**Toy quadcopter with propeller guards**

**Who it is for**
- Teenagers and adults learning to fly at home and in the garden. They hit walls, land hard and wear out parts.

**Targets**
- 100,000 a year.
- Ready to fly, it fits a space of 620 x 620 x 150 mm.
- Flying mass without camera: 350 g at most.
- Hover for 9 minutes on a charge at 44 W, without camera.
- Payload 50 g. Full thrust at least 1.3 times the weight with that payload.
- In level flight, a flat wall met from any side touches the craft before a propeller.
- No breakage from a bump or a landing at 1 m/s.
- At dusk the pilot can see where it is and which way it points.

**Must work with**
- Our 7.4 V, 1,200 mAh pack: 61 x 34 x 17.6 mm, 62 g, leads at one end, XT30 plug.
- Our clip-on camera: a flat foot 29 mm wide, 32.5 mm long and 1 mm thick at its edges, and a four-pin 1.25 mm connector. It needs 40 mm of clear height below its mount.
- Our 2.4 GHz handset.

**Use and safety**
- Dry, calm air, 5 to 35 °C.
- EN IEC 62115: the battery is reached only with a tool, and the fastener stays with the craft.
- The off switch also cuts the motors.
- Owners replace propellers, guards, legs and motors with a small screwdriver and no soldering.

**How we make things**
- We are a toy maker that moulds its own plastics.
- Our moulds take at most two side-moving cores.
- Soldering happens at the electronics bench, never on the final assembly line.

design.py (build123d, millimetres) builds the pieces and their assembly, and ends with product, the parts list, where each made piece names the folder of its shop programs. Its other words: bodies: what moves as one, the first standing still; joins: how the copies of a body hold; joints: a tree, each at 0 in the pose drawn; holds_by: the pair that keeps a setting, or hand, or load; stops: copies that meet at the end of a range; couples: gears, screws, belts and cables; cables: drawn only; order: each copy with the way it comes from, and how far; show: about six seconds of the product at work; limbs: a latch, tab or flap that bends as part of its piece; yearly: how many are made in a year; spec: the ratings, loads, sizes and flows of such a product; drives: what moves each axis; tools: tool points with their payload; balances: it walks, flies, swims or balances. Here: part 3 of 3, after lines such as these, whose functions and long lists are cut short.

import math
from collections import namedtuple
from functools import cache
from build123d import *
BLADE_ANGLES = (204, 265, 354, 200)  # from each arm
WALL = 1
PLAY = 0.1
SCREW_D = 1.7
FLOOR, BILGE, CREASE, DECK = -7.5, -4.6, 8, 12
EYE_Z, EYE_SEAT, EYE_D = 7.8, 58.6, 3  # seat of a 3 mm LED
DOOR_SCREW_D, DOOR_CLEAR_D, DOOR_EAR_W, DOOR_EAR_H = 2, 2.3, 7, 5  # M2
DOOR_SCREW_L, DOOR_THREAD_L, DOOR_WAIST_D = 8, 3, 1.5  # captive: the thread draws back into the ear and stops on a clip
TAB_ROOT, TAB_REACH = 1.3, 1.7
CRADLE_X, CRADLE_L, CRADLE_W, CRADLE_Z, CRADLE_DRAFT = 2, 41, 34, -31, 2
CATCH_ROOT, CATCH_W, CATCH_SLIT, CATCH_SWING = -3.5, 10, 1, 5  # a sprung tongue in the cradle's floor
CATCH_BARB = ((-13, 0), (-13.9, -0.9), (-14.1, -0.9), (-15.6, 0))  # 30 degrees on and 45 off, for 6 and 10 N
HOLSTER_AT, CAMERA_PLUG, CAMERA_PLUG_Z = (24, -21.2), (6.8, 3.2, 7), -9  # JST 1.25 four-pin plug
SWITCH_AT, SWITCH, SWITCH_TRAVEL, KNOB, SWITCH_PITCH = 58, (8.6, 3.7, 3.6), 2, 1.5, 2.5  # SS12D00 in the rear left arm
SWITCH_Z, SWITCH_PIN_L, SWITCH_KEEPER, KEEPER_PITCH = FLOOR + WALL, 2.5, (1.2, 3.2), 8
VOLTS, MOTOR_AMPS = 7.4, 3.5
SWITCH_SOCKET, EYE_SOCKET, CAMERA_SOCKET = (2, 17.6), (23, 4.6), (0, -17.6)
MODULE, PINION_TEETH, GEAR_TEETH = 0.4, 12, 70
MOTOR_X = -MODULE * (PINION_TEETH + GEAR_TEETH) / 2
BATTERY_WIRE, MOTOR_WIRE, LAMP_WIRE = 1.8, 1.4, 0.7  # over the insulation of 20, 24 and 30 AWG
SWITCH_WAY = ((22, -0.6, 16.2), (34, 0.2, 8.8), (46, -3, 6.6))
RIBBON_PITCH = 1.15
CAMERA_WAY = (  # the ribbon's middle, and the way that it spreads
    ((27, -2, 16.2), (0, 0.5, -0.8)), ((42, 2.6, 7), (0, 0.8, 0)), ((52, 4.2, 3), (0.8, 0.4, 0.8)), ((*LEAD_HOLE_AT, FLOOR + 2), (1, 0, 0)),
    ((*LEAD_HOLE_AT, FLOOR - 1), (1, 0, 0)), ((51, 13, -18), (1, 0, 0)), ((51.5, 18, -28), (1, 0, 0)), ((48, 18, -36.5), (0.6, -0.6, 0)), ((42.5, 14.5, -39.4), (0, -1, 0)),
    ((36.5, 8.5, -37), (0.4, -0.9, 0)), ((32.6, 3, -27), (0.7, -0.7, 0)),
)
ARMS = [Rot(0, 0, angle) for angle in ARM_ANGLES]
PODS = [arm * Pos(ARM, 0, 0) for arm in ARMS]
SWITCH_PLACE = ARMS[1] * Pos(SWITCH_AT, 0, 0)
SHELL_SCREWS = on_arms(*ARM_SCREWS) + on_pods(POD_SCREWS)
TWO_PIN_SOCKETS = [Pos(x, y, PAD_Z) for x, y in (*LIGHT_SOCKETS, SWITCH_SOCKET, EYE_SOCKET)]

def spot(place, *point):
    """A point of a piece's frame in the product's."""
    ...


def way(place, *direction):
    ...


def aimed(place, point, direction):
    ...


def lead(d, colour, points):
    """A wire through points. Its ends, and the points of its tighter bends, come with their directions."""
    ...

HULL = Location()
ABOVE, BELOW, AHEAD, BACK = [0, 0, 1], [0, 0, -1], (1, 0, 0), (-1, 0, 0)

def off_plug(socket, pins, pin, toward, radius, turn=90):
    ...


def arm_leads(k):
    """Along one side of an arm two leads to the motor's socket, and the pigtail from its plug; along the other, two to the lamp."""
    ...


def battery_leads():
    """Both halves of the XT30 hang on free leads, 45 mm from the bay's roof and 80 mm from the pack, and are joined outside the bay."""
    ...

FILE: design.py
def hull_leads():
    """Nose lamp, switch, and the camera's lead, which hangs in a loop with its plug parked under the belly."""
    leads = []
    for i, (side, colour) in enumerate(((-1, "red"), (1, "black"))):
        eye = [spot(HULL, 40, 1 + side * 1.3, EYE_Z + 2), aimed(HULL, (EYE_SEAT - 5, side * 1.2, EYE_Z), AHEAD)]
        leads.append(lead(LAMP_WIRE, colour, off_plug(EYE_SOCKET, 2, i, eye[0], 2.6 + 1.2 * (1 - i), 110) + eye))
        pin_x = SWITCH_PITCH * (1 - i)  # the middle pin and the one that the slider reaches
        switch = [spot(ARMS[1], x, y - i, z) for x, y, z in SWITCH_WAY]
        switch += [spot(SWITCH_PLACE, pin_x - 4.5, -3 - i / 2, 4.5), aimed(SWITCH_PLACE, (pin_x, 0, SWITCH_Z + SWITCH[2] + SWITCH_PIN_L), BELOW)]
        leads.append(lead(LAMP_WIRE, "red", off_plug(SWITCH_SOCKET, 2, i, switch[0], 2.6 + i) + switch))
    for i, colour in enumerate(("red", "black", "green", "yellow")):
        s = (i - 1.5) * RIBBON_PITCH
        run = [spot(ARMS[3], *(Vector(middle) + Vector(spread) * s)) for middle, spread in CAMERA_WAY]
        run.append(aimed(HULL, (HOLSTER_AT[0] - s, HOLSTER_AT[1], CAMERA_PLUG_Z - CAMERA_PLUG[2]), ABOVE))
        leads.append(lead(1, colour, off_plug(CAMERA_SOCKET, 4, i, run[0], 6 - i) + run))
    return leads


CORNER_NAMES = ("front left", "rear left", "rear right", "front right")
NUMBERS = (1, 2, 3, 4)
PROPELLERS = ("Propeller CW-1", "Propeller CCW-1", "Propeller CW-2", "Propeller CCW-2")
SILVER, BLACK, GREY = "#b6bdc0 paint", "#2e3033 plastic", "#d6d8d4 plastic"
MOTOR = "brushed DC motor, N60 can 12 x 10 x 25, splined 2 mm shaft, 7.4 V 3.5 A, 33000 rpm"
SLIDE_SWITCH = "slide switch SS12D00, 0.5 A 50 V, with detent"
BALL_BEARING = "ball bearing MR63ZZ 3x6x2.5"


def copies(name, count):
    return [f"{name}-{n + 1}" for n in range(count)]


BOARD_SOCKETS = [*copies("Board socket", len(TWO_PIN_SOCKETS)), "Camera lead socket-1"]
BOARD_PLUGS = [*copies("Board plug", len(TWO_PIN_SOCKETS)), "Camera lead plug-1"]


def put(names, direction, travel):
    return {"put": [names] if isinstance(names, str) else names, "from": direction, "travel": travel}


def drive_steps(n):
    rings = [[f"Inner ring-{k}", f"Outer ring-{k}"] for k in (2 * n - 1, 2 * n)]
    return [
        {"group": f"motor {n}", "steps": [
            {"put": [f"Motor can-{n}", f"Motor rotor-{n}"]}, put(f"Pinion-{n}", BELOW, 8), put(f"Motor board-{n}", ABOVE, 5),
        ]},
        {"group": f"spindle {n}", "steps": [{"put": [f"Rotor shaft-{n}"]}, put(f"Main gear-{n}", BELOW, 8)]},
        {"group": f"drive {n}", "steps": [
            {"put": [f"Carrier-{n}"]}, put(rings[0], BELOW, 5), put(rings[1], ABOVE, 5), put(f"@spindle {n}", BELOW, 45), put(f"@motor {n}", ABOVE, 40),
        ]},
        put(f"@drive {n}", ABOVE, 15),
        {"group": f"motor lead {n}", "steps": [{"put": [f"Motor socket-{n}"]}, put(f"Motor plug-{n}", way(ARMS[n - 1], 1, 0, 0), 6)]},
        put(f"@motor lead {n}", ABOVE, 10),
    ]


def rib_steps(n):
    return [
        {"group": f"rib {n}", "steps": [{"put": [f"Rib-{n}"]}, put(f"Lens-{n}", ABOVE, 16)]},
        {"put": [f"@rib {n}"], "path": [way(ARMS[n - 1], -10, 0, 0), [0, 0, -50]]},
    ]


def cross_screw_step(n):
    return put(f"Propeller screw-{n}", way(PODS[n - 1] * Rot(0, 0, BLADE_ANGLES[n - 1]), 0, (-1) ** n, 0), 8)


product = {
    "name": "Toy quadcopter with propeller guards",
    "yearly": 100000,
    "pieces": {
        "Lower shell": {"folder": "lower_shell", "material": "ABS", "finish": SILVER},
        "Upper shell": {"folder": "upper_shell", "material": "ABS", "finish": SILVER},
        "Chin": {"folder": "chin", "material": "ABS", "finish": SILVER},
        "Battery door": {"folder": "door", "material": "ABS", "finish": BLACK},
        "Pack pad": {"folder": "pack_pad", "material": "foam", "finish": "black foam"},
        "Carrier": {"folder": "carrier", "material": "PA6-GF30", "finish": "black plastic"},
        "Motor hood": {"folder": "hood", "material": "PA6-GF30", "finish": BLACK},
        "Guard": {"folder": "guard", "material": "PP", "finish": BLACK},
        "Rib": {"folder": "rib", "material": "PP", "finish": BLACK},
        "Lens": {"folder": "lens", "material": "PC", "finish": "#9fd2ea plastic"},
        "Front leg": {"folder": "front_leg", "material": "PP", "finish": BLACK},
        "Rear leg": {"folder": "rear_leg", "material": "PP", "finish": BLACK},
        "Propeller CW": {"folder": "propeller_cw", "material": "PP", "finish": GREY},
        "Propeller CCW": {"folder": "propeller_ccw", "material": "PP", "finish": GREY},
        "Cap": {"folder": "cap", "material": "ABS", "finish": "#ff6628 plastic"},
        "Rotor shaft": {"folder": "shaft", "material": "stainless steel 304", "finish": "stainless steel"},
        "Main gear": {"folder": "gear", "material": "acetal (POM)", "finish": "#e6e4d8 plastic"},
        "Gear cover": {"folder": "gear_cover", "material": "PP", "finish": BLACK},
        "Pinion": {"folder": "pinion", "material": "brass C360", "finish": "brass"},
        "Main board": {"folder": "main_board", "material": "FR4", "finish": "green"},
        "Lamp board": {"folder": "lamp_board", "material": "FR4", "finish": "green"},
        "Motor board": {"folder": "motor_board", "material": "FR4", "finish": "green"},
        "Motor can": {"bought": MOTOR, "material": "steel", "finish": "nickel", "grams": 7},
        "Motor rotor": {"bought": MOTOR, "material": "steel", "finish": "steel", "grams": 3.5},
        "Inner ring": {"bought": BALL_BEARING, "material": "steel", "finish": "steel", "grams": 0.1},
        "Outer ring": {"bought": BALL_BEARING, "material": "steel", "finish": "steel", "grams": 0.18},
        "Battery": {"bought": "LiPo battery pack 2S 7.4 V 1200 mAh 30C, with 25 A protection circuit, thermistor and balance socket", "finish": "#2a56a8 plastic", "grams": 62},
        "Battery socket": {"bought": "keyed two-pin socket XT30, 15 A, on the board's lead", "material": "PA6", "finish": "yellow plastic", "grams": 0.9},
        "Battery plug": {"bought": "keyed two-pin plug XT30, 15 A, on the battery's lead", "material": "PA6", "finish": "yellow plastic", "grams": 0.9},
        "Battery grommet": {"bought": "strain-relief grommet for a 5.6 x 10.8 hole, moulded on the two-core lead", "material": "TPE", "finish": "black rubber", "grams": 0.18},
        "Motor socket": {"bought": "keyed two-pin cable socket BT2.0, 9 A, 15 A in bursts", "material": "PA6", "finish": "white plastic", "grams": 0.25},
        "Motor plug": {"bought": "keyed two-pin cable plug BT2.0, 9 A, 15 A in bursts", "material": "PA6", "finish": "white plastic", "grams": 0.25},
        "Board socket": {"bought": "keyed two-pin header Molex PicoBlade 53047-0210, 1 A", "material": "PA6", "finish": "white plastic", "grams": 0.06},
        "Board plug": {"bought": "keyed two-pin plug Molex PicoBlade 51021-0200, 1 A", "material": "PA6", "finish": "white plastic", "grams": 0.04},
        "Camera lead socket": {"bought": "keyed four-pin header Molex PicoBlade 53047-0410, 1 A", "material": "PA6", "finish": "white plastic", "grams": 0.1},
        "Camera lead plug": {"bought": "keyed four-pin plug Molex PicoBlade 51021-0400, 1 A", "material": "PA6", "finish": "white plastic", "grams": 0.07},
        "Camera plug": {"bought": "keyed four-pin plug, JST 1.25 mm, 1 A", "material": "PA6", "finish": "white plastic", "grams": 0.2},
        "Grommet": {"bought": "strain-relief grommet for a 7.2 x 3.6 hole, moulded on the four-core lead", "material": "TPE", "finish": "black rubber", "grams": 0.08},
        "Switch body": {"bought": SLIDE_SWITCH, "material": "steel", "finish": "nickel", "grams": 0.25},
        "Switch slider": {"bought": SLIDE_SWITCH, "material": "PA6", "finish": "black plastic", "grams": 0.05},
        "Nose lamp": {"bought": "LED 3", "finish": "clear"},
        "Antenna": {"bought": "insulated wire antenna 2.4 GHz, 0.7 x 31", "material": "copper", "finish": "white plastic", "grams": 0.05},
        "Damper": {"bought": "silicone damping grommet 3.4 x 6.2 x 4.2 for a 4.6 hole", "material": "silicone", "finish": "grey rubber", "grams": 0.08},
        "Propeller screw": {"bought": "TAPPING 1.4x6"},
        "Guard screw": {"bought": "TAPPING 1.7x10", "finish": "blackened steel"},
        **{f"{name} screw": {"bought": "TAPPING 1.7x8"} for name in ("Shell", "Leg")},
        "Board screw": {
            "bought": "washer-head tapping screw 1.7x8, washer 5.5", "material": "steel", "finish": "zinc steel", "grams": 0.26,
            "threads": [{"male": True, "d": SCREW_D, "pitch": -0.765, "from": [0, 0, 0], "to": [0, 0, -8]}],
        },
        **{f"{name} screw": {"bought": "TAPPING 1.7x6"} for name in ("Hood", "Rib")},
        **{f"{name} screw": {"bought": "TAPPING 1.7x5"} for name in ("Lamp", "Chin")},
        "Door insert": {"bought": "INSERT M2x4"},
        "Door screw": {
            "bought": "captive pan-head screw M2x8, shank waisted to 1.5", "material": "steel", "finish": "zinc steel", "grams": 0.25,
            "threads": [{"male": True, "d": DOOR_SCREW_D, "pitch": 0.4, "from": [0, 0, DOOR_THREAD_L - DOOR_SCREW_L], "to": [0, 0, -DOOR_SCREW_L]}],
        },
        "Door clip": {"bought": "DIN6799 1.5"},
    },
    "bodies": {
        "frame": ["Lower shell-1"],
        **{
            f"{name} rotor": [f"Rotor shaft-{n}", f"Main gear-{n}", PROPELLERS[n - 1], f"Cap-{n}", f"Propeller screw-{n}", f"Inner ring-{2 * n - 1}", f"Inner ring-{2 * n}"]
            for n, name in zip(NUMBERS, CORNER_NAMES)
        },
        **{f"{name} armature": [f"Motor rotor-{n}", f"Pinion-{n}"] for n, name in zip(NUMBERS, CORNER_NAMES)},
        "slider": ["Switch slider-1"],
    },
    "joins": [
        *([f"Main gear-{n}", f"Rotor shaft-{n}", "press"] for n in NUMBERS),  # on the shaft's knurl, to a gauge that sets the end float
        *([f"Pinion-{n}", f"Motor rotor-{n}", "press"] for n in NUMBERS),  # on the motor's splines
        *([f"Cap-{n}", PROPELLERS[n - 1], "snap"] for n in NUMBERS),
        *([f"Gear cover-{n}", "Lower shell-1", "snap"] for n in NUMBERS),
        *([f"Motor can-{n}", f"Carrier-{n}", "press"] for n in NUMBERS),  # a push fit; the flats take the torque and the hood keeps it in
        *([f"Outer ring-{k}", f"Carrier-{n}", "press"] for n in NUMBERS for k in (2 * n - 1, 2 * n)),  # a push fit; the gear and the propeller keep them on their shoulders
        *([f"Motor board-{n}", f"Motor can-{n}", "solder"] for n in NUMBERS),
        *([f"Motor plug-{n}", f"Motor socket-{n}", "press"] for n in NUMBERS),  # held by its sprung contacts
        *([f"Motor socket-{n}", "Lower shell-1", "rests"] for n in NUMBERS),  # it draws out through the hatch with its motor
        *([socket, "Main board-1", "solder"] for socket in BOARD_SOCKETS),
        *([plug, socket, "press"] for plug, socket in zip(BOARD_PLUGS, BOARD_SOCKETS)),  # held by its friction lock
        ["Battery plug-1", "Battery socket-1", "press"],  # held by its sprung contacts
        *([half, "Battery door-1", "rests"] for half in ("Battery socket-1", "Battery plug-1")),
        ["Pack pad-1", "Lower shell-1", "glue"],  # self-adhesive
        ["Camera plug-1", "Lower shell-1", "press"],  # wedged by hand in its tapered holster while no camera is fitted
        ["Door insert-1", "Lower shell-1", "press"],
        ["Nose lamp-1", "Chin-1", "glue"],
        ["Antenna-1", "Main board-1", "solder"],
    ],
    "joints": [
        *({"name": name, "type": "hinge", "on": "frame", "moves": f"{name} rotor", "at": spot(pod, 0, 0, DECK), "axis": ABOVE} for name, pod in zip(CORNER_NAMES, PODS)),
        *(
            {"name": f"{name} motor", "type": "hinge", "on": "frame", "moves": f"{name} armature", "at": spot(pod, MOTOR_X, 0, DECK), "axis": ABOVE}
            for name, pod in zip(CORNER_NAMES, PODS)
        ),
        {
            "name": "power", "type": "slide", "on": "frame", "moves": "slider", "at": spot(SWITCH_PLACE, 0, 0, SWITCH_Z + 1), "axis": way(SWITCH_PLACE, 1, 0, 0),
            "range": [0, SWITCH_TRAVEL], "holds_by": ["Switch slider-1", "Switch body-1"],
        },
    ],
    "stops": [{"joint": "power", "at": at, "between": ["Switch slider-1", "Switch body-1"]} for at in (0, SWITCH_TRAVEL)],

    "limbs": [{
        "name": "camera catch", "of": "Battery door-1", "at": spot(HULL, CATCH_ROOT, 0, CRADLE_Z + WALL / 2), "axis": way(HULL, 0, 1, 0), "range": [0, CATCH_SWING],
        "box": [[CATCH_BARB[-1][0] - CATCH_SLIT / 2, -(CATCH_W + CATCH_SLIT) / 2, CRADLE_Z - 2 * WALL], [CATCH_ROOT, (CATCH_W + CATCH_SLIT) / 2, CRADLE_Z + 1.5 * WALL]],
    }],
    "couples": [
        {"follows": f"{name} motor", "drive": name, "ratio": -GEAR_TEETH / PINION_TEETH, "between": [f"Pinion-{n}", f"Main gear-{n}"]}
        for n, name in zip(NUMBERS, CORNER_NAMES)
    ],
    # A rotor takes 11 mN m at 3,600 rpm in hover at 309 g, 11.7 mN m at the estimated 323 g, and 20 mN m at 4,800 rpm flat out, where the four lift 550 g; its motor then gives 2, 2.2 and 3.7 mN m.
    # The speed is the motor's rated 33,000 rpm behind the gears, which the propeller reaches only when it is unloaded
    "drives": [{"joint": name, "by": [f"Motor can-{n}", f"Motor rotor-{n}"], "rated": 0.011, "peak": 0.02, "speed": 33600} for n, name in zip(NUMBERS, CORNER_NAMES)],
    "tools": [{"on": "Battery door-1", "at": spot(HULL, CRADLE_X, 0, CRADLE_Z), "payload_kg": 0.05}],
    "balances": True,
    # +BATT: the pack's 7.4 V, 6.4 A in hover and 14 A in bursts, through its own 25 A cut-out, the XT30 plug and two 20 AWG leads to J1. It returns through Q6 and Q7.
    # VAUX: +BATT behind the 0.5 A fuse F1, 0.3 A, for the switch, the regulator, the lamps and the camera.
    # +3V3: from U4, 50 mA, for the controller U1, the gyro U2 and the receiver U3 with its wire antenna.
    # Motors: 3.5 A each from Q1 to Q4 at J2 to J5, by two 24 AWG leads along each arm to the BT2.0 plug on its pigtail. A blocked motor would draw 10 to 18 A:
    #   U1 reads each current on a 10 milliohm shunt, holds it to 3.5 A by the duty, and stops a rotor that stays blocked; behind that, each has a 5 A fuse, F2 to F5.
    # Lamps: 15 mA each from Q5 at the sockets J6 to J9, by two 30 AWG leads along each arm; the nose lamp from J13 likewise.
    # Camera: VAUX, ground and two trigger lines from the socket J10 through the grommet and the loop under the front right arm.
    # Stop: the slide switch (socket J12, two 30 AWG leads) feeds the gates of Q6 and Q7, which part the motors and all else from the pack.
    # The battery's and the motors' leads are soldered to the main board on the bench; in the shell, leads are only plugged.
    "cables": [*(wire for k in range(4) for wire in arm_leads(k)), *battery_leads(), *hull_leads()],
    "order": [
        {"put": ["Lower shell-1"]},
        put("Door insert-1", BELOW, 6),
        put(["Switch body-1", "Switch slider-1"], ABOVE, 12),
        {"put": ["Pack pad-1"], "path": [way(HULL, -3, 0, 0), [0, 0, -20]]},
        put("Grommet-1", ABOVE, 10),
        put(copies("Lamp board", 4), ABOVE, 8),
        put(copies("Lamp screw", 4), ABOVE, 8),
        {"group": "chin", "steps": [{"put": ["Chin-1"]}, put("Nose lamp-1", way(HULL, -1, 0, 0), 40)]},
        put("@chin", way(HULL, 1, 0, 0), 30),
        put(copies("Chin screw", 2), ABOVE, 20),
        {"group": "board", "steps": [{"put": ["Main board-1"]}, put(BOARD_SOCKETS, ABOVE, 6), put("Antenna-1", ABOVE, 15), put(copies("Damper", 4), BELOW, 6)]},
        put("@board", ABOVE, 20),
        put(copies("Board screw", 4), ABOVE, 20),
        put("Battery grommet-1", ABOVE, 10),
        put(BOARD_PLUGS, ABOVE, 8),
        *(step for n in NUMBERS for step in drive_steps(n)),
        put("Upper shell-1", ABOVE, 45),
        put(copies("Shell screw", len(SHELL_SCREWS)), BELOW, 16),
        put(copies("Gear cover", 4), BELOW, 8),
        put(copies("Motor hood", 4), ABOVE, 42),
        put(copies("Hood screw", 4), BELOW, 14),
        put(copies("Guard", 4), ABOVE, 35),
        put(copies("Guard screw", 8), ABOVE, 18),
        *(step for n in NUMBERS for step in rib_steps(n)),
        put(copies("Rib screw", 8), BELOW, 25),
        *(put(name, BELOW, 20) for name in (*copies("Front leg", 2), *copies("Rear leg", 2))),
        put(copies("Leg screw", 4), BELOW, 25),
        put(list(PROPELLERS), ABOVE, 15),
        *(cross_screw_step(n) for n in NUMBERS),
        put(copies("Cap", 4), ABOVE, 6),
        put("Camera plug-1", BELOW, 14),
        put("Battery-1", BELOW, 22),
        {"group": "battery lead", "steps": [{"put": ["Battery socket-1"]}, put("Battery plug-1", way(HULL, 1, 0, 0), 8)]},
        {"group": "door", "steps": [{"put": ["Battery door-1"]}, put("@battery lead", ABOVE, 14)]},
        {"put": ["@door"], "path": [way(HULL, -TAB_REACH - 2 * PLAY, 0, 0), [0, 0, -10]]},
        put("Door screw-1", BELOW, 12),
        put("Door clip-1", way(HULL, -1, 0, 0), 8),
    ],
    "show": [
        {"move": {"power": SWITCH_TRAVEL}, "seconds": 0.5},
        {"light": True, "seconds": 0.5},
        {"move": {name: 360 * (-1) ** n for n, name in zip(NUMBERS, CORNER_NAMES)}, "seconds": 1.5},
        {"move": {name: 3240 * (-1) ** n for n, name in zip(NUMBERS, CORNER_NAMES)}, "seconds": 3.5, "steady": True},
    ],
    "spec": {"grams": 323, "size": [554, 554, 130], "volts": VOLTS, "watts": 44, "run_hours": 0.15},
}
